**Product:** a hand-cranked trailer jack with a caster wheel, which swings up beside the tongue for towing.

**Who and why**
- Owners of boat and utility trailers. They lift the coupler off the tow ball, park the trailer on the jack and push it about.
- Sold on price: a cheap product, about 60,000 a year.

**Load and use**
- Tongue load up to 400 kg, on paving or packed gravel, including a 10 mm stone under the wheel.
- Stays at any height without a brake.
- Greased, at most 100 N on the grip and at most 100 turns for full travel.
- Survives a 180 N push on the crank at either end of travel.
- Wheel at least 130 mm across and 45 mm wide.

**Fit to the trailer**
- Clamps without drilling to the side of box tongues 51, 76, 102 or 127 mm high. M10 bolts with 21 mm washers pass above and below. Bolts and backing bars are packed separately.
- The tongue's centre is 400 mm above the ground when coupled. The jack lifts it at least 150 mm higher.
- A winch post or toolbox may stand on the tongue, so nothing may reach over it during cranking.

**Stowing**
- Locks upright and a quarter turn from upright. The lock springs home by itself and needs a pull of at most 70 N.
- On a coupled trailer with a 127 mm tongue, the wheel clears the ground by at least 50 mm as it swings up.
- When stowed, nothing hangs lower than 200 mm above the road.

**Environment and handling**
- Years outdoors in sun, rain and road salt.
- Under 8 kg, so that one person can fit it.

**Maker**
- A metalware factory with its own presses and moulding shop.
- Moulded walls over about 5.5 mm come out with voids.
- No shimming or hand fitting at assembly.

The designer's answer:

**What the trailing wheel does to the load**

A tongue load of 400 kg is 3.9 kN. I size for 4,450 N, which leaves some margin for a tongue that is set down hard.

A caster has to trail, and I set the axle 59 mm off the leg's axis. That offset creates the hard load cases. The leg stands 63 mm in front of the face on which the jack swivels. When the wheel trails away from the trailer, the load pries at that face with 4,450 × (59 + 63) mm = 543 N·m. When it trails along the tongue, it tries to turn the jack about its pivot with 4,450 × 59 mm = 263 N·m, and the lock must hold that.

**Fitting between the road and the ball**

With the pivot 400 mm up and 50 mm to spare, the wheel may sweep a radius of 350 mm. I put the pivot 331 mm above the ground with the leg wound up. With the wheel trailing along the tongue it sweeps √(255² + 59²) + 76 = 338 mm.

A travel of 254 mm then raises the pivot to 585 mm. A separate caster bearing under the leg would steer more easily, but only 12 mm of sweep is left for it. Instead the whole inner tube turns inside the outer one. Steering under load is heavy as a result. That stays open: the side push it takes has to be worked out, and if one person can't manage it, the nut's flange needs a low-friction washer.

**Where the crank goes**

A crank on top of the screw would save two gears. But the leg's axis is only 85 mm from the tongue's side, so a useful crank would sweep over the tongue. One short enough to keep its grip clear, about 69 mm in radius, would need more than twice the force.

So the crank comes out of the side, through a pair of equal bevel gears. Its radius is 161 mm. With the grip it reaches 177 mm, which still leaves 223 mm to the road when stowed.

**A thread that holds by itself**

The screw is Tr16x3, left-hand, so that clockwise lifts.
- A lead of 2 mm would need 127 turns. A lead of 3 mm needs 85.
- A two-start thread of 6 mm lead would halve the turns, but its lead angle is 7.5 degrees. Greased steel at a friction of 0.1 holds only up to about 5.9 degrees. The 3 mm lead has 3.8 degrees.

At the same friction the thread alone takes 4,450 N × 7.25 mm × 0.17 = 5.5 N·m, or 34 N at the grip. Friction in the tubes, gears and bearing comes on top.

The screw pushes up on a thrust bearing under a 6 mm hardened C45 support plate, so the gears carry only the drive. At full travel it is a strut about 265 mm long with a 12.5 mm core, which buckles at about 35 kN.

**Two tubes and a nut that can't turn**

The inner tube is 48 mm across with a 2 mm wall, in S355. Bending and thrust give 263 N·m / 3,190 mm³ + 4,450 N / 289 mm² = 98 MPa. At full travel 92 mm of it stays inside the outer tube.

The outer tube is 54 mm across with a 2.5 mm wall. A keyway is rolled into it, so no separate key is needed. The sintered nut's nose runs in this keyway, and the inner tube turns under the nut's flange. The nut stops against the screw's collar at the top and against a pin through the screw's tip at the bottom.

**Gears without shims**

The gears have module 3 and ten teeth, and are pressed from powder, sintered and hardened. Each is coupled to its shaft by a cross pin in a slot in its back. A spacer tube on the crank stops either gear before the backlash is used up, so nobody has to set the mesh.

**Pivot and lock**

A sleeve 65 mm across, welded into the mounting plate, carries the weight. A circlip keeps the bracket on it. The prying moment acts between the edge of the plate's raised face and the far side of the ring, about 78 mm apart, so the ring sees about 7 kN.

The lock is a 12.7 mm spring-loaded pin, 56.6 mm from the pivot. It carries 263 N·m / 56.6 mm = 4.6 kN, which is 37 MPa in shear. Its spring, at 2.3 N/mm, gives 31 N at rest and 55 N at the stop.

Plate and bracket are 5 mm S355. The bracket's sides are folded, with open corners.

**A wheel with a thin rim**

The moulding limit decides the wheel. Its rim is 5.3 mm, where I estimate a stress of 57 MPa on even ground. Polypropylene yields at about 35 MPa, so the wheel is PA6-GF30, with six ribs on each side. It is 152 mm across and 50 mm wide, and turns on a steel sleeve clamped between the fork's legs.

**Making 60,000 a year**

- Plate, bracket and fork are pressed in dies. This asks for generous bends, sloped walls on the drawn plate, and holes that must line up to be pierced or drilled after forming.
- The outer tube is rolled from strip and seam-welded. The inner tube, axle sleeve and spacer are sawn from tube.
- Crank and pull pin are bent from the same 12.7 mm rod.
- The screw is cold-headed and its thread rolled.
- Nut, gears and crank bushings are sintered.
- Wheel, grip and cap are moulded in black against sunlight.
- Welded parts are zinc plated after welding.

Bought parts are the 51101 bearing, circlip, pins, push-on ring and cap, washers, cap screw, and M12 axle bolt and locknut.

**Order of assembly**

1. Weld bracket to outer tube, sleeve to plate and fork to inner tube, then plate them.
2. Fit bushings and support plate in the outer tube. One stroke over an expanding mandrel closes the wall on all three.
3. Run the screw through the nut, pin its tip, put both in the inner tube and roll a bead into the nut's groove. Add the bearing.
4. Push the greased leg up into the outer tube. Fit washer, drive pin, gears and spacer, then the crank and its pin.
5. Fit cap and grip, then spring, seat and pull pin.
6. Put the bracket on the sleeve, snap the ring in and bolt on the wheel.

**Check against the brief**

- **400 kg: missed on stones.** With a 10 mm stone off the middle of the tread, I estimate that the rim may crack from 2,900 N. On even ground it is to be tested: the bracket's corner reliefs are likely to yield locally at the first full load. Its corners must first be welded shut or its sheet made thicker. The wheel's creep under a parked trailer has yet to be worked out. Before release, the wheel needs more ribs under its rim, which the model still lacks, and must then carry 4,450 N on the stone in a test. If it still cracks, it has to be pressed from steel, which adds weight.
- **Holds without a brake:** met at a friction of 0.1.
- **Grip force:** to be tested. I estimate 85 N at full travel with dry tubes. A dry thread as well would exceed 100 N.
- **Turns:** met, 85.
- **180 N at the stops:** to be tested. At 200 N the nut presses on the stop pin with about 32 N·m / (7.25 × 0.17 + 10.5 × 0.1) mm = 14 kN. The strength of pin, screw tip and gear teeth at this push is still to be calculated.
- **Wheel size:** met, 152 by 50 mm.
- **Tongues:** met. The bolt rows leave 135 mm clear. Turned a quarter, the plate leaves 56, 82 or 109 mm.
- **Lift above coupled height:** met, 185 mm. It is 158 mm on a 51 mm tongue with the pivot set above its centre.
- **Nothing over the tongue:** met. The crank's tail ends 30 mm behind the leg's axis.
- **Lock:** positions met, with holes every 90 degrees. The spring takes 55 N of the 70 N allowed; the pin's friction comes on top, so the pull is to be measured.
- **Swing clearance:** met, about 60 mm. The wheel must not point at the trailer, because it reaches 135 mm from the leg's axis and would hit the tongue.
- **Stowed clearance:** met, 223 mm with the crank hanging down. On a 51 mm tongue the pivot must sit above the tongue's centre; below it, only about 196 mm is left.
- **Weather:** to be tested, with road salt. The crank bushings are bare sintered steel in the outer wall, and need a coating if they rust.
- **Mass:** estimated at 6.9 kg, to be weighed.
- **Price:** not costed, which must be done before release.

design.py (build123d, millimetres) builds the pieces and their assembly, and ends with product, the parts list, where each made piece names the folder of its shop programs. Its other words: bodies: what moves as one, the first standing still; joins: how the copies of a body hold; joints: a tree, each at 0 in the pose drawn; after: joints that move first; holds_by: the pair that keeps a setting, or hand, or load; stops: copies that meet at the end of a range; couples: gears, screws, belts and cables; springs: their two ends; order: each copy with the way it comes from, and how far; show: about six seconds of the product at work; stands: false if it is held, hung or bolted down; mounted: what a wall, door or bench holds; carries: the load of its use; yearly: how many are made in a year; spec: the ratings, loads, sizes and flows of such a product; turn: leaves its place by turning.

FILE: design.py
"""Side-wind swivel trailer jack with a caster wheel: lifts 4450 N through 254 mm in 85 turns, with 50 to 85 N at the grip."""
from math import acos, atan, cos, pi, radians, sin, sqrt, tan

from build123d import *
from build123d.topology import SkipClean


RATED, TRAVEL, FULL_HAND = 4450, 254, 200
PLAY = 0.1
UP = (Align.CENTER, Align.CENTER, Align.MIN)
DOWN = (Align.CENTER, Align.CENTER, Align.MAX)

# Standard parts. Rings: bore, outside, thickness; pins: diameter, length
WASHER = (13, 24, 2.5)  # ISO 7089, size 12
CROSS_PIN = (4, 20)
BEARING = (12, 26, 9)  # thrust ball bearing 51101
STOP_PIN = (5, 26)
BOLT_D, BOLT_L, BOLT_PITCH, LOCKNUT_H = 12, 85, 1.75, 12  # a DIN 933 stock length, which ends one pitch beyond the nut
CAP_SCREW_D, CAP_SCREW_L, CAP_SCREW_PITCH = 2.5, 6, 0.45
ROD_D, ROD_HOLE, ROD_CHAMFER = 12.7, 13, 0.8  # 1/2 in rod for crank and pull pin
PUSH_CAP_D, PUSH_CAP_L, PUSH_CAP_T = 15.5, 8, 1
PUSH_RING = (ROD_D, 19, 1)

# Wheel
WHEEL_R, WHEEL_W, HUB_L, WHEEL_DRAFT = 76, 50, 60, 0.25
RIM_T, HUB_R = 5.3, 14.5
RIBS, RIB_T, RIB_H, GUSSET_L, GUSSET_H, GUSSET_BLEND = 6, 3.5, 15, 10, 23.5, 16
WEB_T, WEB_FILLET, HUB_BORE, SLEEVE_BORE, SLEEVE_D = 3.5, 0.8, 20.3, 13, 20

# Fork. Outlines: y, z from the middle of the crown, and corner radius
TRAIL, CROWN_Z, AXLE_HOLE = 59, 175, 12.5
FORK_T, FORK_W, CROWN_L, CROWN_R, CROWN_EDGE, LIP_H, LIP_ARCH = 3.5, 66, 84, 8, 6.5, 17, 2.5
MOUND_R, MOUND_H = 25, 4
DRAIN_D = 10
DROP, LEG_Y = CROWN_Z - WHEEL_R, CROWN_L / 2 - CROWN_R
LEG = [(LEG_Y, -LIP_H, 0), (-LEG_Y, -LIP_H, 0), (-LEG_Y, -LIP_H - FORK_T, 0), (-74.5, -88, 12), (-74.5, -123, 13), (LEG_Y, -70, 50)]
PANEL = [(45, -22, 0), (-27, -22, 7), (-56, -77, 0), (-56, -135, 0), (45, -135, 0)]
BORDER = [(45, -22, 0), (23, -22, 0), (23, -66, 42), (-33, -93, 4), (-90, -32, 0), (-90, -135, 0), (45, -135, 0)]
STEP, STEP_SLOPE = 0.6, 18  # the border below the embossed panel steps out again, so that the leg leaves the punch
EYE_X = FORK_W / 2 + 2 * STEP
SLEEVE = (SLEEVE_BORE, SLEEVE_D, 2 * (EYE_X - FORK_T) - 4 * PLAY)  # it slips between the legs, and the bolt draws them onto it

# Tubes and head
TUBE_R, TUBE_Z, HEAD_Z, CRANK_Z, TUBE_TOP = 27, 189, 540, 575, 603
TUBE_T = 2.5
BORE_R = TUBE_R - TUBE_T  # sized in the rolls to 0.3 on the diameter, with the seam scarfed
KEY_AT, KEY_FLANK = 26.5, 30  # a keyway rolled into the left wall keeps the nut from turning and drains the head
INNER_D, INNER_T = 48, 2  # sized tube EN 10305-3, within 0.2, with the seam scarfed
FLAT_DEPTH, FLAT_R, FLAT_RUNOUT, FLAT_SLOPE = 1.2, 13.5, 4, 55  # the wall is pressed flat onto each fitted bushing, which closes the hole on it
BUSH_W, BUSH_CORNER, BUSH_BEVEL, BUSH_L, BUSH_BORE = 18, 2, 0.6, 7, 12.9
BUSH_FLANGE_H, BUSH_FLANGE_T = 24, 1.5  # flange inside the tube
BUSH_Y = BORE_R - FLAT_DEPTH - BUSH_FLANGE_T
SUPPORT_Z, SUPPORT_T, SUPPORT_W, SUPPORT_R = 543, 6, 34, 28.5
TONGUE_W, TONGUE_Y, TONGUE_FILLET, SUPPORT_HOLE = 20, 19.2, 3, 12.1  # shoulders beside the rear tongue take the gears' thrust
SLOT_H, SLOT_SHORT = SUPPORT_T + 3 * PLAY, 0.8  # the slots' round ends are staked onto the fitted plate's corners
SLOT_Z = SUPPORT_Z + SUPPORT_T - SLOT_H / 2
NOTCH_W, NOTCH_Z = 6, 554  # lets in the drive pin, and oil
CAP_H, CAP_RIM, CAP_SCREW_AT = 12, 2, 22.5
CAP_SCREW_Z = CRANK_Z + CAP_SCREW_AT
CAP_T, CAP_SKIRT, CAP_HOLE = 2.4, 10.5, 3.2  # the screw is threaded into the tube and pins the skirt
CAP_RIBS, CAP_RIB_R, CAP_CRUSH, CAP_GRIP = 8, 0.8, 0.15, 7  # ribs on the skirt, with a lead-in, are crushed in the bore

# Crank and grip
CRANK_R, CRANK_BEND, ARM_Y, CRANK_END = 161, 17, 68, 175
GRIP_L, GRIP_RADII, GRIP_BORE_R, GRIP_RECESS = 96, (16, 15.2, 13.5), 11, 7
FLUTES, FLUTE_R, FLUTE_DEPTH = 8, 2.6, 1
GRIP_RIBS, GRIP_RIB_T = 4, 2.4
CRANK_TAIL = BUSH_Y + BUSH_L + 1
CRANK_PATH = (CRANK_TAIL + ARM_Y - CRANK_BEND, [(CRANK_BEND, -90, CRANK_R - 2 * CRANK_BEND), (CRANK_BEND, 90, CRANK_END - ARM_Y - CRANK_BEND)])
PUSH_CAP_AT = CRANK_END + PUSH_CAP_T - PUSH_CAP_L
GRIP_AT = PUSH_CAP_AT - 3 * PLAY + GRIP_RECESS - GRIP_L / 2

# Mitre gears, 1:1, measured from their common apex
MODULE, TEETH, PRESSURE_ANGLE, BACKLASH, ROOT_FILLET, GEAR_TOE, GEAR_HUB_R = 3, 10, 22.5, 0.45, 3.5, 8.7, 8.2
GEAR_R = MODULE * TEETH / 2
GEAR_HEEL = [(0, 0), (GEAR_R - 4.2, 0), (GEAR_R - 0.3, 2.7), (GEAR_R, 2.7)]  # the chamfered back clears the tube
CRANK_GEAR_BACK = BUSH_Y - PLAY
SCREW_GEAR_BACK, SCREW_GEAR_BORE = CRANK_Z - (SUPPORT_Z + SUPPORT_T + WASHER[2] + 2 * PLAY), 12.1
PIN_SLOT_W, PIN_SLOT_L, PIN_SUNK, PIN_HOLE = CROSS_PIN[0] + 0.2, CROSS_PIN[1] + 0.6, 2.2, CROSS_PIN[0] + PLAY
CRANK_GEAR = dict(back=CRANK_GEAR_BACK, phase=0, bore=BUSH_BORE, slot=3 * GEAR_R)  # the pin is driven through an open slot, which two teeth bridge
SCREW_GEAR = dict(back=SCREW_GEAR_BACK, phase=180 / TEETH, bore=SCREW_GEAR_BORE, slot=PIN_SLOT_L)  # closed slot: it traps the pin
CRANK_HOLE_AT = CRANK_TAIL + CRANK_GEAR_BACK - PIN_SUNK
DRIVE_PIN_Z = CRANK_Z - SCREW_GEAR_BACK + PIN_SUNK
SPACER = (ROD_HOLE, 17, GEAR_TOE + BUSH_Y - 2 * PLAY)  # stops either gear before its backlash is gone

# Lead screw, Tr16x3 left-hand (ISO 2901): clockwise lifts, and a lead angle of 3.8 degrees holds the load
# It is rolled to 7e and the nut tapped to 7H, which leaves 0.25 at the crests and 0.085 or more on the pitch diameter
SCREW_D, LEAD, BLANK_D, RUN_OUT, JOURNAL_D, COLLAR_D, COLLAR_L, TIP_L = 16, 3, 14.4, 5, 11.95, 22, 5, 13
SHOULDER_Z = SUPPORT_Z - BEARING[2]
JOURNAL_L = CRANK_Z - GEAR_TOE - 0.6 - SHOULDER_Z

# Lift nut, measured from the floor of its recess, which meets the screw's collar when the leg is wound up
# The leg bears on the flange and swivels on the spigot; a bead, rolled loosely into the groove after fitting, keeps it on
NUT_Z = SHOULDER_Z - COLLAR_L
NUT_L, NUT_R, RECESS_R, RECESS_H, RELIEF_D, RELIEF_L = 30, 13, 15, 13, 17, RUN_OUT + 1
NUT_FLANGE_T, NUT_PLAY, SPIGOT_D, SPIGOT_L, NUT_DRAIN_W, NUT_DRAIN_AT = 7, 0.35, 43.3, 22, 5, 12
BEAD_AT, BEAD_DEPTH, BEAD_W, BEAD_GROOVE_D, BEAD_GROOVE_W = 13, 2, 6, 38.6, 8
NUT_SEAT = RECESS_H - NUT_FLANGE_T
INNER_Z = CROWN_Z + MOUND_H
INNER_L = NUT_Z + NUT_SEAT - INNER_Z
END_STOP = -COLLAR_L - NUT_L - TRAVEL - STOP_PIN[0] / 2
THREAD_END = COLLAR_L + NUT_L + TRAVEL - 1
SCREW_L = THREAD_END + TIP_L
SCREW_HOLES = [(DRIVE_PIN_Z - SHOULDER_Z, PIN_HOLE), (END_STOP, STOP_PIN[0])]

# Swivel bracket and mounting plate, measured from the middle of the face on which they turn
PIVOT_Y, PIVOT_Z = 63, 331
BRACKET_T, BRACKET_BEND, BRACKET_H = 5, 5, 126
FLANGE_W, EAR_FRONT, EAR_W, EAR_L, EAR_CORNERS, FOOT_L, FOOT_NOSE = 102, 55, 22, 38, (8, 3), 43, (20, 52)
BEND_OUT = BRACKET_BEND + BRACKET_T
SIDE_H, SIDE_RELIEF = 18, 2
SIDE_AT, SIDE_L = FLANGE_W / 2 + SIDE_RELIEF, BRACKET_H - 2 * (BEND_OUT + SIDE_RELIEF)
EAR_ROOT = EAR_FRONT - BEND_OUT - BRACKET_T / 2
PLATE_W, PLATE_H, PLATE_T, PLATE_CORNER = 150, 180, 5, 10
BOSS_DEPTH, BOSS_H, BOSS_CORNER_X, BOSS_SLOPE, BOSS_BEND = 17, 106, 47, 72, 5
BOLT_HOLE, BOLT_ROW = 11, 73  # for 3/8 in or M10 bolts with washers of 21, above and below a 5 in tongue
BOLT_XS = (60, -7, -33.5, -60)  # turned a quarter, the plate fits 2 to 4 in tongues
PIVOT_D, PIVOT_BORE, PIVOT_NOSE = 65, 54, 12.5
PIVOT_HOLE, PIVOT_FLANGE_D, PIVOT_FLANGE_T = 65.5, 68, 2
GROOVE_D, GROOVE_W, GROOVE_AT, RING_T = 62, 2.65, BRACKET_T + 3 * PLAY, 2.5  # DIN 471

# Lock: the spring gives 31 N at rest, 49 N as the pin lets go and 55 N at the stop
LOCK = 40  # pull pin from the pivot, across and up
LOCK_HOLE, PIN_TIP, PULL = 13.2, 7.5, 10  # four holes in the plate
GUIDE_HOLE, HOOK_START = 13.1, EAR_FRONT + 1  # the hook's first bend stays outside the ear
HOOK_SWING = [-196, 16]  # the hook turns outward and down, from tube to tube
SEAT_AT, SEAT_D, SEAT_T, SEAT_PIN_AT = 23.5, 20, 2, 20.5
SEAT_NECK_D = 15.5  # one neck of the seat rests square on the web; the other meets the ear before the spring closes
PULL_PIN_PATH = (PIN_TIP + HOOK_START, [(14, 76, 17), (20.5, -154, 35)])
PULL_PIN_HOLE_AT = PIN_TIP + SEAT_PIN_AT
SPRING_WIRE, SPRING_D, SPRING_COILS, SPRING_FREE = 1.6, 19.5, 5, 38
SPRING_AT = SEAT_AT + SEAT_T
SPRING_L = EAR_FRONT - BRACKET_T - SPRING_AT
SEAT_FOOT, SEAT_L = SEAT_AT - BRACKET_T, SEAT_T + SPRING_L - PULL
BOLT_HOLES = [(x, y) for y in (BOLT_ROW, -BOLT_ROW) for x in BOLT_XS]
LOCK_HOLES = [(x, y) for y in (LOCK, -LOCK) for x in (LOCK, -LOCK)]


def rounded(corners):
    """An outline from corners (x, y, radius)."""
    with BuildSketch(mode=Mode.PRIVATE) as outline:
        Polygon(*[c[:2] for c in corners], align=None)
        for x, y, radius in corners:
            if radius:
                fillet(outline.vertices().sort_by_distance((x, y, 0))[0], radius)
    return outline.sketch


def bent_rod(first, bends):
    """Rod that starts along +z and bends toward +y: a straight, then (radius, angle, straight) for each bend."""
    with BuildPart(mode=Mode.PRIVATE) as rod:
        with BuildLine(Plane.YZ):
            line = Line((0, 0), (0, first))
            for radius, angle, straight in bends:
                arc = JernArc(line @ 1, line % 1, radius, -angle)
                line = Line(arc @ 1, arc @ 1 + (arc % 1) * straight)
        with BuildSketch():
            Circle(ROD_D / 2)
        sweep()
        chamfer(rod.faces().filter_by(GeomType.PLANE).edges(), ROD_CHAMFER)
    return rod.part


def make_ring(bore, outside, length):
    with BuildPart() as ring:
        Cylinder(outside / 2, length, align=UP)
        Hole(bore / 2)
    return ring.part


def make_crank_spacer():
    return make_ring(*SPACER)


def make_axle_sleeve():
    return make_ring(*SLEEVE)


def make_spring():
    return make_ring(SPRING_D - 2 * SPRING_WIRE, SPRING_D, SPRING_L)


def tube_outline(out):
    """The outer tube's bore and keyway, grown evenly by out."""
    crest, flank = TUBE_T + out, radians(KEY_FLANK)
    apex, base = KEY_AT + crest / sin(flank), BORE_R / 2
    with BuildSketch(mode=Mode.PRIVATE) as outline:
        Circle(BORE_R + out)
        Polygon((-apex, 0), *[(-base, side * (apex - base) * tan(flank)) for side in (-1, 1)], align=None)
        fillet(outline.vertices().sort_by(Axis.X)[1:3], 2 * TUBE_T - out)
        fillet(outline.vertices().sort_by(Axis.X)[0], crest)
    return outline.sketch


def head_form(out):
    """The solid inside the head's bore (out 0) or outside, with both flats."""
    slope, face = radians(FLAT_SLOPE), BORE_R + out - FLAT_DEPTH
    r = FLAT_R - (TUBE_T - out) * tan(slope / 2)
    with BuildPart(mode=Mode.PRIVATE) as form:
        with BuildSketch(Plane.XY.offset(HEAD_Z - CRANK_Z)):
            add(tube_outline(out))
        extrude(amount=TUBE_TOP - HEAD_Z)
        with Locations(Rot(90, 0, 0), Rot(-90, 0, 0)), Locations((0, 0, face)):  # the flat sinks in above and below
            Cone(FLAT_R, FLAT_R + 2 * FLAT_RUNOUT, 2 * FLAT_DEPTH, align=UP, mode=Mode.SUBTRACT)
        with BuildSketch(Plane.YZ):  # and stands out at the sides
            add(rounded([(face, 0, 0), (face, r, TUBE_T + out), (face - FLAT_R, r + FLAT_R / tan(slope), 0), (face - FLAT_R, 0, 0)]))
            mirror(about=Plane.YZ)
        revolve(axis=Axis.Y)
    return form.part


def on_barrel(head):
    """A head on the plain length of the outer tube, each with its own faces."""
    barrel = extrude(Pos(0, 0, TUBE_Z - CRANK_Z) * (tube_outline(TUBE_T) - tube_outline(0)), HEAD_Z - TUBE_Z)
    with SkipClean():
        return head + barrel


def make_outer_tube():
    """The origin lies on the crank's axis."""
    with BuildPart() as head:
        add(head_form(TUBE_T))
        add(head_form(0), mode=Mode.SUBTRACT)
        for side, slot in ((1, SUPPORT_W), (-1, TONGUE_W)):
            with BuildSketch(Plane.XZ):
                RectangleRounded(BUSH_W, BUSH_W, BUSH_CORNER)
                with Locations((0, SLOT_Z - CRANK_Z)):
                    SlotCenterToCenter(slot - SLOT_SHORT, SLOT_H)
            extrude(amount=side * TUBE_R, mode=Mode.SUBTRACT)
        with BuildSketch(Plane.XZ):
            with Locations((0, (NOTCH_Z + SLOT_Z) / 2 - CRANK_Z)):
                SlotCenterToCenter(NOTCH_Z - SLOT_Z, NOTCH_W, rotation=90)
            with Locations((0, CAP_SCREW_AT)):
                Circle(CAP_SCREW_D / 2)
        extrude(amount=TUBE_R, mode=Mode.SUBTRACT)
    return on_barrel(head.part)


def make_inner_tube():
    def wall(inset):
        r, z, half = INNER_D / 2 - inset, INNER_L - BEAD_AT, BEAD_W / 2 + inset * tan(pi / 8)
        return [(r, 0), (r, z - half), (r - BEAD_DEPTH, z - half + BEAD_DEPTH), (r - BEAD_DEPTH, z + half - BEAD_DEPTH), (r, z + half), (r, INNER_L)]

    with BuildPart() as tube:
        with BuildSketch(Plane.XZ):
            Polygon(*wall(0), *reversed(wall(INNER_T)), align=None)
        revolve(axis=Axis.Z)
    return tube.part


def make_cap():
    seat = BORE_R - PLAY
    brow, brim, nook = (TUBE_R - 1.2, CAP_RIM + 1.6), (TUBE_R + 0.55, CAP_RIM), (seat - CAP_T - 0.3, CAP_RIM + 1.4)
    with BuildPart() as cap:
        with BuildSketch(Plane.XZ) as section:
            with BuildLine():
                TangentArc((0, CAP_H), brow, tangent=(1, 0))
                Polyline(brow, (TUBE_R - 1, CAP_RIM), brim, (TUBE_R + 0.6, 0), (seat, 0), (seat - 0.15, -CAP_SKIRT), (seat - CAP_T, -CAP_SKIRT), nook)
                TangentArc((0, CAP_H - CAP_T), nook, tangent=(1, 0))
                Line((0, CAP_H), (0, CAP_H - CAP_T))
            make_face()
            fillet([section.vertices().sort_by_distance(corner)[0] for corner in (brow, brim, nook)], 1.2)
        revolve(axis=Axis.Z)
        with PolarLocations(BORE_R + CAP_CRUSH - CAP_RIB_R, CAP_RIBS, 180 / CAP_RIBS), Locations((0, 0, -CAP_GRIP)):
            Cone(CAP_RIB_R, CAP_RIB_R + CAP_GRIP / 100, CAP_GRIP, align=UP)
            Cone(CAP_RIB_R - 2 * CAP_CRUSH, CAP_RIB_R, CAP_SKIRT - CAP_GRIP, align=DOWN)
        with Locations((-KEY_AT, 0)):  # an ear covers the keyway
            Cylinder(TUBE_T + 1, CAP_RIM - 0.4, align=UP)
        with BuildSketch(Plane.XZ), Locations((0, CAP_SCREW_Z - TUBE_TOP)):
            Circle(CAP_HOLE / 2)
        extrude(amount=TUBE_R, mode=Mode.SUBTRACT)
    return cap.part


def make_support_plate():
    with BuildPart() as plate:
        with BuildSketch() as outline:
            with Locations((0, TONGUE_Y)):
                Rectangle(SUPPORT_W, 2 * SUPPORT_R, align=(Align.CENTER, Align.MAX))
            Circle(SUPPORT_R, mode=Mode.INTERSECT)
            Rectangle(TONGUE_W, SUPPORT_R, align=(Align.CENTER, Align.MIN))
            fillet(outline.vertices().sort_by(Axis.Y)[2:], TONGUE_FILLET)
            fillet(outline.vertices().sort_by(Axis.Y)[:2], 1.5)
        extrude(amount=SUPPORT_T)
        Hole(SUPPORT_HOLE / 2)
    return plate.part


def make_bushing():
    with BuildPart() as bushing:
        with BuildSketch():
            RectangleRounded(BUSH_W, BUSH_W, BUSH_CORNER)
        extrude(amount=BUSH_L)
        chamfer(bushing.edges().group_by(Axis.Z)[-1], BUSH_BEVEL)
        with BuildSketch():
            RectangleRounded(BUSH_W - 2 * BUSH_CORNER, BUSH_FLANGE_H, BUSH_CORNER)
        extrude(amount=BUSH_FLANGE_T)
        Hole(BUSH_BORE / 2)
    return bushing.part


def gear_tooth():
    """One tooth on +x: the involute of the back cone on a rounded foot, tapering toward the apex."""
    cone, alpha = GEAR_R * sqrt(2), radians(PRESSURE_ANGLE)
    base, flank = cone * cos(alpha), []
    for k in range(7):
        r = base + (cone + MODULE - base) * (k / 6) ** 1.5
        roll = acos(base / r)
        half = (pi * MODULE - BACKLASH) / (4 * cone) + tan(alpha) - alpha - tan(roll) + roll
        flank.append(Vector(r * cos(half) - cone, r * sin(half)))
    with BuildPart(mode=Mode.PRIVATE) as tooth:
        for size in (0.4, 1.3):
            with BuildSketch(Plane((GEAR_R * size, 0, -GEAR_R * size), x_dir=(1, 0, 1), z_dir=(1, 0, -1))):
                with BuildLine():
                    side = Spline([p * size for p in flank])
                    foot = JernArc(side @ 0, (-1, 0), ROOT_FILLET * size, -60)
                    Line(foot @ 1, ((foot @ 1).X, 0))
                    Line(side @ 1, ((side @ 1).X, 0))
                    mirror(about=Plane.XZ)
                make_face()
        loft(ruled=True)
    return tooth.part


def gear_body(back, phase):
    """Teeth, root cone and hub, with the apex at the origin and the back face at z = -back."""
    root, floor, hub = tan(pi / 4 - atan(1.25 * MODULE / (GEAR_R * sqrt(2)))), GEAR_R + 0.5, GEAR_HUB_R + PLAY
    with BuildPart(mode=Mode.PRIVATE) as gear:
        with BuildSketch(Plane.XZ):
            Polygon((0, -GEAR_TOE), (0, -back), (GEAR_R + 1, -back), (GEAR_R + 1, -floor), (floor * root, -floor),
                    (hub, -hub / root), (GEAR_HUB_R, -GEAR_TOE), align=None)
        revolve(axis=Axis.Z)
        with PolarLocations(0, TEETH, phase):
            add(gear_tooth())
        with BuildSketch(Plane.XZ):
            Polygon((0, -GEAR_TOE), *[(r, z - back) for r, z in GEAR_HEEL], (GEAR_R, -GEAR_TOE), align=None)
        revolve(axis=Axis.Z, mode=Mode.INTERSECT)
    return gear.part


def mitre_gear(back, phase, bore, slot):
    with BuildPart() as gear:
        add(gear_body(back, phase))
        Hole(bore / 2)
        with BuildSketch(Plane.YZ), Locations((0, -back)):
            SlotOverall(2 * PIN_SLOT_W, PIN_SLOT_W, rotation=90)
        extrude(amount=slot / 2, both=True, mode=Mode.SUBTRACT)
    return gear.part


def make_crank_gear():
    return mitre_gear(**CRANK_GEAR)


def make_screw_gear():
    return mitre_gear(**SCREW_GEAR)


def screw_side(d):
    """The lead screw's profile from tip to journal, with its thread at diameter d."""
    r, blank, collar, end, neck = d / 2, BLANK_D / 2, COLLAR_D / 2, JOURNAL_D / 2, -COLLAR_L - RUN_OUT
    return [(0, -SCREW_L), (end - 0.5, -SCREW_L), (end, 1 - SCREW_L), (end, -THREAD_END), (r, r - end - THREAD_END), (r, neck - 1), (blank, neck),
            (blank, -COLLAR_L), (collar, -COLLAR_L), (collar, 0), (end, 0), (end, JOURNAL_L - 1), (end - 0.5, JOURNAL_L), (0, JOURNAL_L)]


def make_lead_screw():
    """The origin lies on the shoulder that carries the load."""
    with BuildPart() as screw:
        with BuildSketch(Plane.XZ):
            Polygon(*screw_side(SCREW_D), align=None)
        revolve(axis=Axis.Z)
        for z, d in SCREW_HOLES:
            with Locations(Plane.XZ * Pos(0, z)):
                Hole(d / 2)
    return screw.part

def nut_body():
    """The lift nut without its groove and thread. The flange's nose runs in the keyway."""
    with BuildPart(mode=Mode.PRIVATE) as nut:
        with BuildSketch(Plane.XY.offset(NUT_SEAT)):
            add(tube_outline(-NUT_PLAY))
        extrude(amount=NUT_FLANGE_T)
        with Locations((0, 0, NUT_SEAT)):
            Cylinder(SPIGOT_D / 2, SPIGOT_L, align=DOWN)
        Cylinder(NUT_R, NUT_L, align=DOWN)
        Cylinder(RECESS_R, RECESS_H, align=UP, mode=Mode.SUBTRACT)
        Cylinder(RELIEF_D / 2, RELIEF_L, align=DOWN, mode=Mode.SUBTRACT)
        with BuildSketch(), Locations((BORE_R, 0)):  # this slot drains the recess into the leg
            SlotOverall(2 * (BORE_R - NUT_DRAIN_AT), NUT_DRAIN_W)
        extrude(amount=NUT_L, both=True, mode=Mode.SUBTRACT)
    return nut.part

def make_lift_nut():
    with BuildPart() as nut:
        add(nut_body())
        Hole(SCREW_D / 2)
        with Locations((0, 0, NUT_SEAT - BEAD_AT - BEAD_GROOVE_W / 2)):
            add(make_ring(BEAD_GROOVE_D, INNER_D, BEAD_GROOVE_W), mode=Mode.SUBTRACT)
    return nut.part


def make_crank():
    with BuildPart() as crank:
        add(bent_rod(*CRANK_PATH))
        with Locations(Plane.XZ * Pos(0, CRANK_HOLE_AT)):
            Hole(CROSS_PIN[0] / 2, ROD_D)
    return crank.part


def make_pull_pin():
    with BuildPart() as pin:
        add(bent_rod(*PULL_PIN_PATH))
        with Locations(Plane.YZ * Pos(0, PULL_PIN_HOLE_AT)):
            Hole(CROSS_PIN[0] / 2, ROD_D)
    return pin.part


def make_spring_seat():
    with BuildPart() as seat:
        Cylinder(SEAT_D / 2, SEAT_T, align=UP)
        with Locations((0, 0, -SEAT_FOOT)):
            Cylinder(SEAT_NECK_D / 2, SEAT_FOOT + SEAT_L, align=UP)
        Hole(ROD_HOLE / 2)
        with Locations(Plane.YZ * Pos(0, SEAT_PIN_AT - SEAT_AT)):
            Hole(PIN_HOLE / 2)
    return seat.part


def make_grip():
    half, bore, web = GRIP_L / 2, ROD_HOLE / 2, GRIP_RIB_T / 2
    with BuildPart() as grip:
        for z, r in zip((0, half / 2, half), GRIP_RADII):
            with BuildSketch(Plane.XY.offset(z)):
                Circle(r)
                with PolarLocations(r + FLUTE_R - FLUTE_DEPTH, FLUTES, 180 / FLUTES):
                    Circle(FLUTE_R, mode=Mode.SUBTRACT)
        loft()
        with BuildSketch(Plane.XZ):  # cored from each end down to a web in the middle
            Polygon((0, 0), (bore, 0), (bore, web), (GRIP_BORE_R - 0.6, web), (GRIP_BORE_R, half), (0, half), align=None)
        revolve(axis=Axis.Z, mode=Mode.SUBTRACT)
        with BuildSketch(), PolarLocations(bore + PLAY, GRIP_RIBS, 180 / FLUTES):  # the ribs run on the crank
            Rectangle(GRIP_BORE_R + 1 - bore, GRIP_RIB_T, align=(Align.MIN, Align.CENTER))
        extrude(amount=half - GRIP_RECESS, taper=0.6)
        mirror(about=Plane.XY)
    return grip.part


def wheel_body():
    half, inner = WHEEL_W / 2, WHEEL_R - RIM_T
    with BuildPart(mode=Mode.PRIVATE) as wheel:
        with BuildSketch(), PolarLocations(HUB_R / 2, RIBS):
            Rectangle(WHEEL_R, RIB_T, align=(Align.MIN, Align.CENTER))
        extrude(amount=half, taper=0.6)
        with BuildSketch(Plane.XZ):  # the ribs rise as gussets at hub and rim
            a, b = HUB_R - 1, inner + 1
            add(rounded([(a, 0, 0), (b, 0, 0), (b, GUSSET_H, 0), (b - GUSSET_L, RIB_H, GUSSET_BLEND), (a + GUSSET_L, RIB_H, GUSSET_BLEND), (a, GUSSET_H, 0)]))
        revolve(axis=Axis.Z, mode=Mode.INTERSECT)
        with BuildSketch(Plane.XZ):
            add(rounded([(0, 0, 0), (WHEEL_R, 0, 0), (WHEEL_R - WHEEL_DRAFT, half, 1.5), (inner + WHEEL_DRAFT, half, 0), (inner, WEB_T / 2, WEB_FILLET),
                         (HUB_R + WHEEL_DRAFT, WEB_T / 2, WEB_FILLET), (HUB_R, HUB_L / 2, 1), (0, HUB_L / 2, 0)]))
        revolve(axis=Axis.Z)
        add(wheel.part, rotation=(180, 0, 180 / RIBS))  # the far side's ribs stand between the near side's
    return wheel.part


def make_wheel():
    with BuildPart() as wheel:
        add(wheel_body())
        Hole(HUB_BORE / 2)
    return wheel.part


def crown_form(inset, depth):
    """The solid under the fork's crown, less an even inset."""
    top, height = MOUND_R - inset * tan(pi / 8), MOUND_H + (CROWN_EDGE - inset) / 4
    with BuildPart(mode=Mode.PRIVATE) as form:
        with BuildSketch(Plane.XY.offset(-depth)):
            RectangleRounded(FORK_W - 2 * inset, CROWN_L - 2 * inset, CROWN_R - inset)
        extrude(amount=depth - inset)
        fillet(form.edges().group_by(Axis.Z)[-1], CROWN_EDGE - inset)
        with Locations((0, 0, MOUND_H - inset)):
            Cone(top + height, top, height, rotation=(0, 0, 90), align=DOWN)
    return form.part


def embossing(inset):
    """Panel and border that stand out from the right leg's outside (inset 0) or inside."""
    with BuildPart(mode=Mode.PRIVATE) as steps:
        for outline, height in ((PANEL, STEP), (BORDER, 2 * STEP)):
            with BuildSketch(Plane.YZ.offset(FORK_W / 2 - inset)):
                add(rounded(outline))
            extrude(amount=height, taper=90 - STEP_SLOPE)
    return steps.part


def make_fork():
    with BuildPart() as fork:
        with Locations((FORK_W / 2 - FORK_T / 2, 0, 0)):
            Box(FORK_T, 3 * DROP, 3 * DROP)
        add(embossing(0))
        add(embossing(FORK_T), mode=Mode.SUBTRACT)
        with BuildSketch(Plane.YZ):
            add(rounded(LEG))
            with Locations((-TRAIL, -DROP)):
                Circle(AXLE_HOLE / 2, mode=Mode.SUBTRACT)
        extrude(amount=FORK_W, mode=Mode.INTERSECT)
        mirror(about=Plane.YZ)
        add(crown_form(0, LIP_H))
        add(crown_form(FORK_T, LIP_H), mode=Mode.SUBTRACT)
        with BuildSketch(Plane.XZ):  # the lips arch over the tread
            with BuildLine():
                chord = Line((CROWN_R - FORK_W / 2, -LIP_H), (FORK_W / 2 - CROWN_R, -LIP_H))
                SagittaArc(chord @ 0, chord @ 1, LIP_ARCH)
            make_face()
        extrude(amount=CROWN_L, both=True, mode=Mode.SUBTRACT)
        Hole(DRAIN_D / 2)
    return fork.part


def make_swivel_bracket():
    t, top, half = BRACKET_T, BRACKET_H / 2, FLANGE_W / 2
    r, out, ear, gap = BRACKET_BEND, BEND_OUT, EAR_FRONT, FLANGE_W / 2 - EAR_W
    with BuildPart() as bracket:
        with BuildSketch(Plane.YZ):  # foot flange, web, top flange and ear
            add(rounded([(-top, ear, 0), (-top, 0, out), (top, 0, out), (top, ear, out), (top - EAR_L, ear, 0),
                         (top - EAR_L, ear - t, 0), (top - t, ear - t, r), (top - t, t, r), (t - top, t, r), (t - top, ear, 0)]))
        extrude(amount=half)
        with BuildSketch(Plane.XZ), Locations((0, ear)):  # gap between the ears
            RectangleRounded(2 * gap, 2 * (ear - EAR_ROOT), t / 2)
        extrude(amount=-top, mode=Mode.SUBTRACT)
        with BuildSketch(Plane.XZ):  # slanted edge of the foot flange
            Polygon((0, FOOT_NOSE[1]), FOOT_NOSE, (half, FOOT_L), (half, ear), (0, ear), align=None)
        extrude(amount=top, mode=Mode.SUBTRACT)
        corners = [(gap, top - EAR_L, ear - t / 2), (half, top - EAR_L, ear - t / 2), (half, t / 2 - top, FOOT_L)]
        for corner, radius in zip(corners, (*EAR_CORNERS, t)):
            fillet(bracket.edges().sort_by_distance(corner)[0], radius)
        with BuildSketch(Plane.XZ):  # side
            add(rounded([(0, 0, 0), (SIDE_AT + out, 0, out), (SIDE_AT + out, SIDE_H, 0), (SIDE_AT + r, SIDE_H, 0), (SIDE_AT + r, t, r), (0, t, 0)]))
        extrude(amount=SIDE_L / 2, both=True)
        fillet(bracket.edges().filter_by(Axis.X).group_by(Axis.X)[-1], t / 2)
        fillet([bracket.edges().sort_by_distance((half, y, t / 2))[0] for y in (SIDE_L / 2, -SIDE_L / 2)], SIDE_RELIEF)
        mirror(about=Plane.YZ)
        with Locations(Plane.XZ * Pos(0, PIVOT_Y)):  # seats of the outer tube
            Hole(TUBE_R)
        Hole(PIVOT_HOLE / 2, t)
        with Locations(LOCK_HOLES[:2]):
            Hole(GUIDE_HOLE / 2)
    return bracket.part


def plate_form(inset):
    """The solid behind the mounting plate's front, less an even inset."""
    slope, reach = radians(BOSS_SLOPE), PLATE_W / 2 + BOSS_DEPTH
    foot, base = BOSS_DEPTH / tan(slope) - inset * tan(slope / 2), Plane.XY.offset(-BOSS_DEPTH - inset)
    with BuildPart(mode=Mode.PRIVATE) as form:
        with Locations(base):
            Box(1.5 * PLATE_W, 1.5 * PLATE_H, BOSS_DEPTH - inset, align=DOWN)
        with BuildSketch(base) as boss:  # the raised middle narrows toward both sides and runs out there
            Rectangle(2 * reach, BOSS_H)
            chamfer(boss.vertices(), reach - BOSS_CORNER_X)
            offset(amount=foot, kind=Kind.INTERSECTION)
            fillet(boss.vertices(), PLATE_CORNER + foot)
        extrude(amount=BOSS_DEPTH)
        draft(form.faces().group_by(Axis.Z)[-2], base, 90 - BOSS_SLOPE)
        fillet(form.faces().filter_by(Plane.XY).sort_by(Axis.Z)[-2].inner_wires()[0].edges(), BOSS_BEND + inset)
        fillet(form.edges().group_by(Axis.Z)[-1], BOSS_BEND + PLATE_T - inset)
    return form.part


def make_mounting_plate():
    with BuildPart() as plate:
        add(plate_form(0))
        add(plate_form(PLATE_T), mode=Mode.SUBTRACT)
        with BuildSketch():
            RectangleRounded(PLATE_W, PLATE_H, PLATE_CORNER)
        extrude(amount=-2 * BOSS_DEPTH, mode=Mode.INTERSECT)
        Hole(PIVOT_HOLE / 2)
        with Locations(BOLT_HOLES):
            Hole(BOLT_HOLE / 2)
        with Locations(LOCK_HOLES):
            Hole(LOCK_HOLE / 2)
    return plate.part


def make_pivot_sleeve():
    with BuildPart() as sleeve:
        with Locations((0, 0, -PLATE_T)):
            Cylinder(PIVOT_D / 2, PLATE_T + PIVOT_NOSE, align=UP)
            Cylinder(PIVOT_FLANGE_D / 2, PIVOT_FLANGE_T, align=DOWN)
        chamfer(sleeve.edges().group_by(Axis.Z)[-1], 0.5)
        Hole(PIVOT_BORE / 2)
        with Locations((0, 0, GROOVE_AT)):
            add(make_ring(GROOVE_D, PIVOT_FLANGE_D, GROOVE_W), mode=Mode.SUBTRACT)
    return sleeve.part


def make_snap_ring():
    r = GROOVE_D / 2
    with BuildPart() as ring:
        with BuildSketch():
            with Locations((-1.3, 0)):
                Circle(r + 5)
            with PolarLocations(r + 3.8, 2, -12, 48):
                RectangleRounded(8, 8, 1)
                Circle(1.5, mode=Mode.SUBTRACT)
            Circle(r, mode=Mode.SUBTRACT)
            Polygon((0, 0), (r + 10, -4.4), (r + 10, 4.4), align=None, mode=Mode.SUBTRACT)
        extrude(amount=RING_T)
    return ring.part


def make_pin(d, length):
    with BuildPart() as pin:
        Cylinder(d / 2, length, align=UP)
        chamfer(pin.edges().filter_by(GeomType.CIRCLE), d / 10)
    return pin.part


def make_push_cap():
    with BuildPart() as cap:
        Cylinder(PUSH_CAP_D / 2, PUSH_CAP_L, align=UP)
        fillet(cap.edges().group_by(Axis.Z)[-1], 1.2)
        Cylinder(PUSH_RING[1] / 2, PUSH_CAP_T, align=UP)
        Hole(ROD_D / 2, PUSH_CAP_L - PUSH_CAP_T)
    return cap.part


def hexagon(flats, height):
    with BuildPart(mode=Mode.PRIVATE) as head:
        Cylinder(0.58 * flats, height, align=UP)
        chamfer(head.edges().filter_by(GeomType.CIRCLE), 1.2)
        with BuildSketch():
            RegularPolygon(flats / 2, 6, major_radius=False)
        extrude(amount=height, mode=Mode.INTERSECT)
    return head.part


def make_axle_bolt():
    with BuildPart() as bolt:
        add(hexagon(18, 7.5))
        Cylinder(BOLT_D / 2, BOLT_L, align=DOWN)
        chamfer(bolt.edges().group_by(Axis.Z)[0], 0.6)
    return bolt.part


def make_locknut():
    with BuildPart() as nut:
        add(hexagon(19, 8.5))
        Cylinder(9.2, LOCKNUT_H, align=UP)
        fillet(nut.edges().group_by(Axis.Z)[-1], 1.2)
        with Locations((0, 0, LOCKNUT_H)):
            CounterBoreHole(BOLT_D / 2, 7, 0.6)
    return nut.part


def make_cap_screw():
    with BuildPart() as screw:
        Cylinder(2.5, 2.1, align=UP)
        fillet(screw.edges().group_by(Axis.Z)[-1], 1)
        with Locations(screw.faces().sort_by(Axis.Z)[-1]), PolarLocations(0, 2, 0, 180):
            Box(2.8, 0.6, 2.4, mode=Mode.SUBTRACT)
        Cylinder(CAP_SCREW_D / 2, CAP_SCREW_L, align=DOWN)
    return screw.part


# Frames. In the first four, z points away from the trailer
PIVOT = Location((0, PIVOT_Y, PIVOT_Z), (90, 0, 0))
LATCH = PIVOT * Pos(LOCK, LOCK)
SHAFT = Location((0, 0, CRANK_Z), (90, 0, 0))
HANDLE = SHAFT * Pos(0, -CRANK_R)
AXLE = Location((0, -TRAIL, WHEEL_R), (0, 90, 0))

if __name__ == "__main__":
    washer, bushing, cross_pin = make_ring(*WASHER), make_bushing(), make_pin(*CROSS_PIN)
    assembly = Compound(children=[
        PIVOT * make_mounting_plate(),  # Mounting plate-1
        PIVOT * make_pivot_sleeve(),  # Pivot sleeve-1
        PIVOT * Location((0, 0, GROOVE_AT), -18) * make_snap_ring(),  # Snap ring-1
        PIVOT * make_swivel_bracket(),  # Swivel bracket-1
        Location((0, 0, CRANK_Z)) * make_outer_tube(),  # Outer tube-1
        Location((0, 0, TUBE_TOP)) * make_cap(),  # Cap-1
        Location((0, -TUBE_R, CAP_SCREW_Z), (90, 0, 0)) * make_cap_screw(),  # Cap screw-1
        Location((0, 0, SUPPORT_Z)) * make_support_plate(),  # Support plate-1
        *[SHAFT * Rot(0, turn, 0) * Pos(0, 0, BUSH_Y) * bushing for turn in (0, 180)],  # Bushing
        LATCH * Pos(0, 0, -PIN_TIP) * make_pull_pin(),  # Pull pin-1
        LATCH * Pos(0, 0, SEAT_AT) * make_spring_seat(),  # Spring seat-1
        LATCH * Location((-CROSS_PIN[1] / 2, 0, SEAT_PIN_AT), (0, 90, 0)) * cross_pin,  # Seat pin-1
        LATCH * Pos(0, 0, SPRING_AT) * make_spring(),  # Spring-1
        SHAFT * Pos(0, 0, -CRANK_TAIL) * make_crank(),  # Crank-1
        SHAFT * Rot(180, 0, 90) * make_crank_gear(),  # Crank gear-1
        Location((0, PIN_SUNK - CRANK_GEAR_BACK, CRANK_Z - CROSS_PIN[1] / 2)) * cross_pin,  # Crank pin-1
        SHAFT * Pos(0, 0, GEAR_TOE - SPACER[2]) * make_crank_spacer(),  # Crank spacer-1
        HANDLE * Location((0, 0, GRIP_AT), 180 / FLUTES) * make_grip(),  # Grip-1
        HANDLE * Pos(0, 0, 2 * GRIP_AT - PUSH_CAP_AT - PUSH_RING[2]) * make_ring(*PUSH_RING),  # Push ring-1
        HANDLE * Pos(0, 0, PUSH_CAP_AT) * make_push_cap(),  # Push cap-1
        Location((0, 0, CRANK_Z), 90) * make_screw_gear(),  # Screw gear-1
        Location((0, CROSS_PIN[1] / 2, DRIVE_PIN_Z), (90, 0, 0)) * cross_pin,  # Drive pin-1
        Location((0, 0, SUPPORT_Z + SUPPORT_T)) * washer,  # Gear washer-1
        Location((0, 0, SUPPORT_Z - BEARING[2] / 2)) * make_ring(BEARING[0] + 1, BEARING[1], BEARING[2] / 2),  # Bearing housing ring-1
        Location((0, 0, SUPPORT_Z - BEARING[2])) * make_ring(*BEARING[:2], BEARING[2] / 2),  # Bearing shaft ring-1
        Location((0, 0, SHOULDER_Z)) * make_lead_screw(),  # Lead screw-1
        Location((0, STOP_PIN[1] / 2, SHOULDER_Z + END_STOP), (90, 0, 0)) * make_pin(*STOP_PIN),  # Stop pin-1
        Location((0, 0, NUT_Z)) * make_lift_nut(),  # Lift nut-1
        Location((0, 0, INNER_Z)) * make_inner_tube(),  # Inner tube-1
        Location((0, 0, CROWN_Z)) * make_fork(),  # Fork-1
        AXLE * Rot(0, 0, -13) * make_wheel(),  # Wheel-1
        AXLE * Pos(0, 0, -SLEEVE[2] / 2) * make_axle_sleeve(),  # Axle sleeve-1
        AXLE * Location((0, 0, -EYE_X), (180, 0, 0)) * make_axle_bolt(),  # Axle bolt-1
        AXLE * Pos(0, 0, EYE_X) * washer,  # Axle washer-1
        AXLE * Location((0, 0, EYE_X + WASHER[2]), 30) * make_locknut(),  # Locknut-1
    ])

FRONT, BACK, ABOVE, BELOW, RIGHT, LEFT = [0, -1, 0], [0, 1, 0], [0, 0, 1], [0, 0, -1], [1, 0, 0], [-1, 0, 0]


def made(folder, material="structural steel S355", finish="zinc steel", **more):
    return {"folder": folder, "material": material, "finish": finish, **more}


def bought(name, material="steel", finish="zinc steel", **more):
    return {"bought": name, "material": material, "finish": finish, **more}


def thread(male, d, pitch, start, end):
    return [{"male": male, "d": d, "pitch": pitch, "from": start, "to": end}]


def put(copy, way, travel):
    return {"put": [copy], "from": way, "travel": travel}


product = {
    "name": "Swivel trailer jack",
    "yearly": 60000,

    "pieces": {
        "Mounting plate": made("mounting_plate"),  # plate, bracket and fork are the cold-forming grade S355MC
        "Pivot sleeve": made("pivot_sleeve"),
        "Swivel bracket": made("swivel_bracket"),
        "Outer tube": made("outer_tube", set=True,
                           threads=thread(False, CAP_SCREW_D, CAP_SCREW_PITCH, [0, -TUBE_R, CAP_SCREW_AT], [0, -BORE_R, CAP_SCREW_AT])),
        "Cap": made("cap", "PP", "black plastic"),
        "Support plate": made("support_plate", "steel C45"),
        "Bushing": made("bushing", "sintered steel", "sintered steel"),
        "Pull pin": made("pull_pin"),
        "Spring seat": made("spring_seat", "cold-heading steel C10C"),
        "Spring": made("spring", "spring steel"),
        "Crank": made("crank"),
        "Crank gear": made("crank_gear", "sintered steel", "sintered steel"),  # both gears are hardened nickel steel FN-0205
        "Screw gear": made("screw_gear", "sintered steel", "sintered steel"),
        "Crank spacer": made("crank_spacer", "mild steel S235"),
        "Grip": made("grip", "PP", "black plastic"),
        "Lead screw": made("lead_screw", "steel C45", "blackened steel",
                           threads=thread(True, SCREW_D, LEAD, [0, 0, -COLLAR_L - RUN_OUT], [0, 0, -THREAD_END])),
        "Lift nut": made("lift_nut", "sintered steel", "sintered steel", threads=thread(False, SCREW_D, LEAD, [0, 0, -RELIEF_L], [0, 0, -NUT_L])),
        "Inner tube": made("inner_tube", set=True),
        "Fork": made("fork"),
        "Wheel": made("wheel", "PA6-GF30", "black plastic"),
        "Axle sleeve": made("axle_sleeve", "mild steel S235"),
        "Snap ring": bought(f"external circlip DIN 471, {PIVOT_D} x {RING_T}", "spring steel", flexible=True),
        "Bearing housing ring": bought("thrust ball bearing 51101", "bearing steel 100Cr6", "steel"),
        "Bearing shaft ring": bought("thrust ball bearing 51101", "bearing steel 100Cr6", "steel"),
        "Push cap": bought("push-on cap for 1/2 in rod", "spring steel"),
        "Push ring": bought("push-on retaining ring for 1/2 in rod", "spring steel"),
        **{name: bought("hardened grooved pin ISO 8742, %d x %d" % CROSS_PIN, "alloy steel 42CrMo4") for name in ("Crank pin", "Seat pin")},
        "Stop pin": bought("coiled spring pin ISO 8748, %d x %d" % STOP_PIN, "spring steel"),
        "Drive pin": bought("hardened dowel pin ISO 8734, %d x %d" % CROSS_PIN, "bearing steel 100Cr6", "steel"),
        "Cap screw": {"bought": f"ISO7045 M{CAP_SCREW_D}x{CAP_SCREW_L}"},  # with a nylon locking patch
        "Axle bolt": {"bought": f"ISO4017 M{BOLT_D}x{BOLT_L}"},
        "Locknut": bought(f"nylon-insert nut DIN 985 M{BOLT_D}", threads=thread(False, BOLT_D, BOLT_PITCH, [0, 0, 0], [0, 0, LOCKNUT_H - 1])),
        **{name: {"bought": "ISO7089 M12"} for name in ("Gear washer", "Axle washer")},
    },

    "bodies": {
        "mount": ["Mounting plate-1", "Pivot sleeve-1", "Snap ring-1"],
        "housing": ["Swivel bracket-1", "Outer tube-1", "Cap-1", "Cap screw-1", "Support plate-1", "Bushing-1", "Bushing-2",
                    "Gear washer-1", "Bearing housing ring-1", "Spring-1"],
        "latch": ["Pull pin-1", "Spring seat-1", "Seat pin-1"],
        "crank": ["Crank-1", "Crank gear-1", "Crank pin-1", "Crank spacer-1", "Push ring-1", "Push cap-1"],
        "grip": ["Grip-1"],
        "screw": ["Lead screw-1", "Screw gear-1", "Drive pin-1", "Stop pin-1", "Bearing shaft ring-1"],
        "nut": ["Lift nut-1"],
        "leg": ["Inner tube-1", "Fork-1", "Axle sleeve-1", "Axle bolt-1", "Axle washer-1", "Locknut-1"],
        "wheel": ["Wheel-1"],
    },
    "joins": [
        ["Pivot sleeve-1", "Mounting plate-1", "weld"],  # all three are MIG fillets, laid before plating
        ["Swivel bracket-1", "Outer tube-1", "weld"],
        ["Fork-1", "Inner tube-1", "weld"],
        ["Outer tube-1", "Bushing-1", "crimp"],
        ["Outer tube-1", "Bushing-2", "crimp"],
        ["Outer tube-1", "Support plate-1", "stake"],
        ["Cap-1", "Outer tube-1", "press"],
        ["Snap ring-1", "Pivot sleeve-1", "snap"],
        ["Seat pin-1", "Pull pin-1", "press"],  # pins are drawn as fitted: free, they are 0.15 to 0.4 over their holes
        ["Crank pin-1", "Crank-1", "press"],
        ["Stop pin-1", "Lead screw-1", "press"],
        ["Push ring-1", "Crank-1", "press"],  # ring and cap bite the rod with sprung teeth, drawn as plain bores
        ["Push cap-1", "Crank-1", "press"],
    ],
    "joints": [
        {"name": "swivel", "type": "hinge", "on": "mount", "moves": "housing", "at": PIVOT.position, "axis": FRONT,
         "after": {"pull.slide": PULL}, "holds_by": ["Pull pin-1", "Mounting plate-1"]},
        {"name": "pull", "type": "turn-slide", "on": "housing", "moves": "latch", "at": LATCH.position, "axis": FRONT,
         "range": {"slide": [0, PULL], "turn": HOOK_SWING}, "holds_by": ["Spring-1", "Spring seat-1"]},
        {"name": "crank", "type": "hinge", "on": "housing", "moves": "crank", "at": SHAFT.position, "axis": BACK, "range": [0, 360 * TRAVEL / LEAD]},
        {"name": "grip", "type": "hinge", "on": "crank", "moves": "grip", "at": (HANDLE * Pos(0, 0, GRIP_AT)).position, "axis": FRONT},
        {"name": "screw", "type": "hinge", "on": "housing", "moves": "screw", "at": [0, 0, SUPPORT_Z], "axis": BELOW},
        {"name": "leg", "type": "slide", "on": "housing", "moves": "nut", "at": [0, 0, NUT_Z], "axis": BELOW, "range": [0, TRAVEL]},
        {"name": "caster", "type": "hinge", "on": "nut", "moves": "leg", "at": [0, 0, NUT_Z], "axis": BELOW},
        {"name": "wheel", "type": "hinge", "on": "leg", "moves": "wheel", "at": AXLE.position, "axis": RIGHT},
    ],
    "couples": [
        {"follows": "screw", "drive": "crank", "ratio": 1, "between": ["Screw gear-1", "Crank gear-1"]},
        {"follows": "leg", "drive": "screw", "ratio": LEAD / 360, "left": True, "between": ["Lift nut-1", "Lead screw-1"]},
    ],
    "stops": [
        {"joint": "leg", "at": 0, "between": ["Lift nut-1", "Lead screw-1"]},
        {"joint": "leg", "at": TRAVEL, "between": ["Lift nut-1", "Stop pin-1"]},
        {"joint": "pull.slide", "at": 0, "between": ["Spring seat-1", "Swivel bracket-1"]},
        {"joint": "pull.slide", "at": PULL, "between": ["Spring seat-1", "Swivel bracket-1"]},
        *[{"joint": "pull.turn", "at": angle, "between": ["Pull pin-1", "Outer tube-1"]} for angle in HOOK_SWING],
    ],
    "springs": [{"copy": "Spring-1", "from": ["housing", (LATCH * Pos(0, 0, SPRING_AT + SPRING_L)).position],
                 "to": ["latch", (LATCH * Pos(0, 0, SPRING_AT)).position]}],
    "order": [
        {"put": ["Outer tube-1"]},
        put("Swivel bracket-1", BACK, 60),
        {"put": ["Bushing-1"], "path": [[0, 8, 0], [0, 0, 50]]},
        {"put": ["Bushing-2"], "path": [[0, -8, 0], [0, 0, 50]]},
        put("Support plate-1", FRONT, 70),  # one stroke over an expanding mandrel then closes the plated tube on all three
        {"group": "screw", "steps": [{"put": ["Lead screw-1"]}, put("Lift nut-1", BELOW, 330), put("Stop pin-1", FRONT, 40)]},  # tip on an anvil
        {"group": "leg", "steps": [
            {"put": ["Inner tube-1"]},
            put("Fork-1", BELOW, 30),
            put("@screw", ABOVE, 320),  # after plating; the bead is then rolled
            {"put": ["Bearing shaft ring-1", "Bearing housing ring-1"], "from": ABOVE, "travel": 60}]},
        put("@leg", BELOW, 400),  # thread, nut, leg, bearing, gears and axle sleeve go in greased
        put("Gear washer-1", ABOVE, 70),
        put("Drive pin-1", FRONT, 50),
        put("Screw gear-1", ABOVE, 70),
        put("Crank gear-1", ABOVE, 70),
        put("Crank spacer-1", ABOVE, 70),
        put("Crank-1", FRONT, 80),
        put("Crank pin-1", ABOVE, 70),
        put("Cap-1", ABOVE, 90),
        put("Cap screw-1", FRONT, 20),
        put("Push ring-1", FRONT, 110),
        put("Grip-1", FRONT, 110),
        put("Push cap-1", FRONT, 130),
        {"group": "spring", "steps": [{"put": ["Spring seat-1"]}, put("Spring-1", FRONT, 30)]},
        {"put": ["@spring"], "path": [[0, 0, -40], [0, -SIDE_H, 0], [50, 0, 0]]},
        put("Pull pin-1", FRONT, 80),
        put("Seat pin-1", RIGHT, 40),
        {"group": "mount", "steps": [{"put": ["Mounting plate-1"]}, put("Pivot sleeve-1", BACK, 40)]},
        put("@mount", BACK, 120),
        {"put": ["Snap ring-1"], "path": [[0, -SIDE_H, 0], [0, 0, -10], [110, 0, 0]]},
        {"group": "wheel", "steps": [{"put": ["Wheel-1"]}, put("Axle sleeve-1", RIGHT, 80)]},
        put("@wheel", FRONT, 140),
        put("Axle bolt-1", LEFT, 100),
        put("Axle washer-1", RIGHT, 30),
        put("Locknut-1", RIGHT, 40),
    ],
    "show": [
        {"move": {"crank": 7200, "grip": 7200}, "seconds": 2.5, "steady": True},
        {"move": {"caster": 90, "wheel": 180}, "seconds": 0.8},
        {"move": {"crank": 0, "grip": 0, "caster": 0}, "seconds": 1.6, "steady": True},
        {"move": {"pull.slide": PULL}, "seconds": 0.4},
        {"move": {"swivel": 90, "crank": 90}, "seconds": 1.2},
        {"move": {"pull.slide": 0}, "seconds": 0.3},
    ],
    "stands": False,
    "mounted": ["Mounting plate-1"],
    "carries": [{"on": ["Axle sleeve-1"], "newtons": RATED, "way": ABOVE}],  # the ground bears on the tread plumb below the axle
    "spec": {"work": [{"drive": "crank", "by": "arm", "out": "leg", "travel": TRAVEL, "newtons": RATED}],
             "loads": [{"on": "Wheel-1", "newtons": RATED, "way": ABOVE, "at": [0, -TRAIL, 0]}, {"joint": "crank", "newtons": FULL_HAND}],
             "size": [None, None, 610]},
}
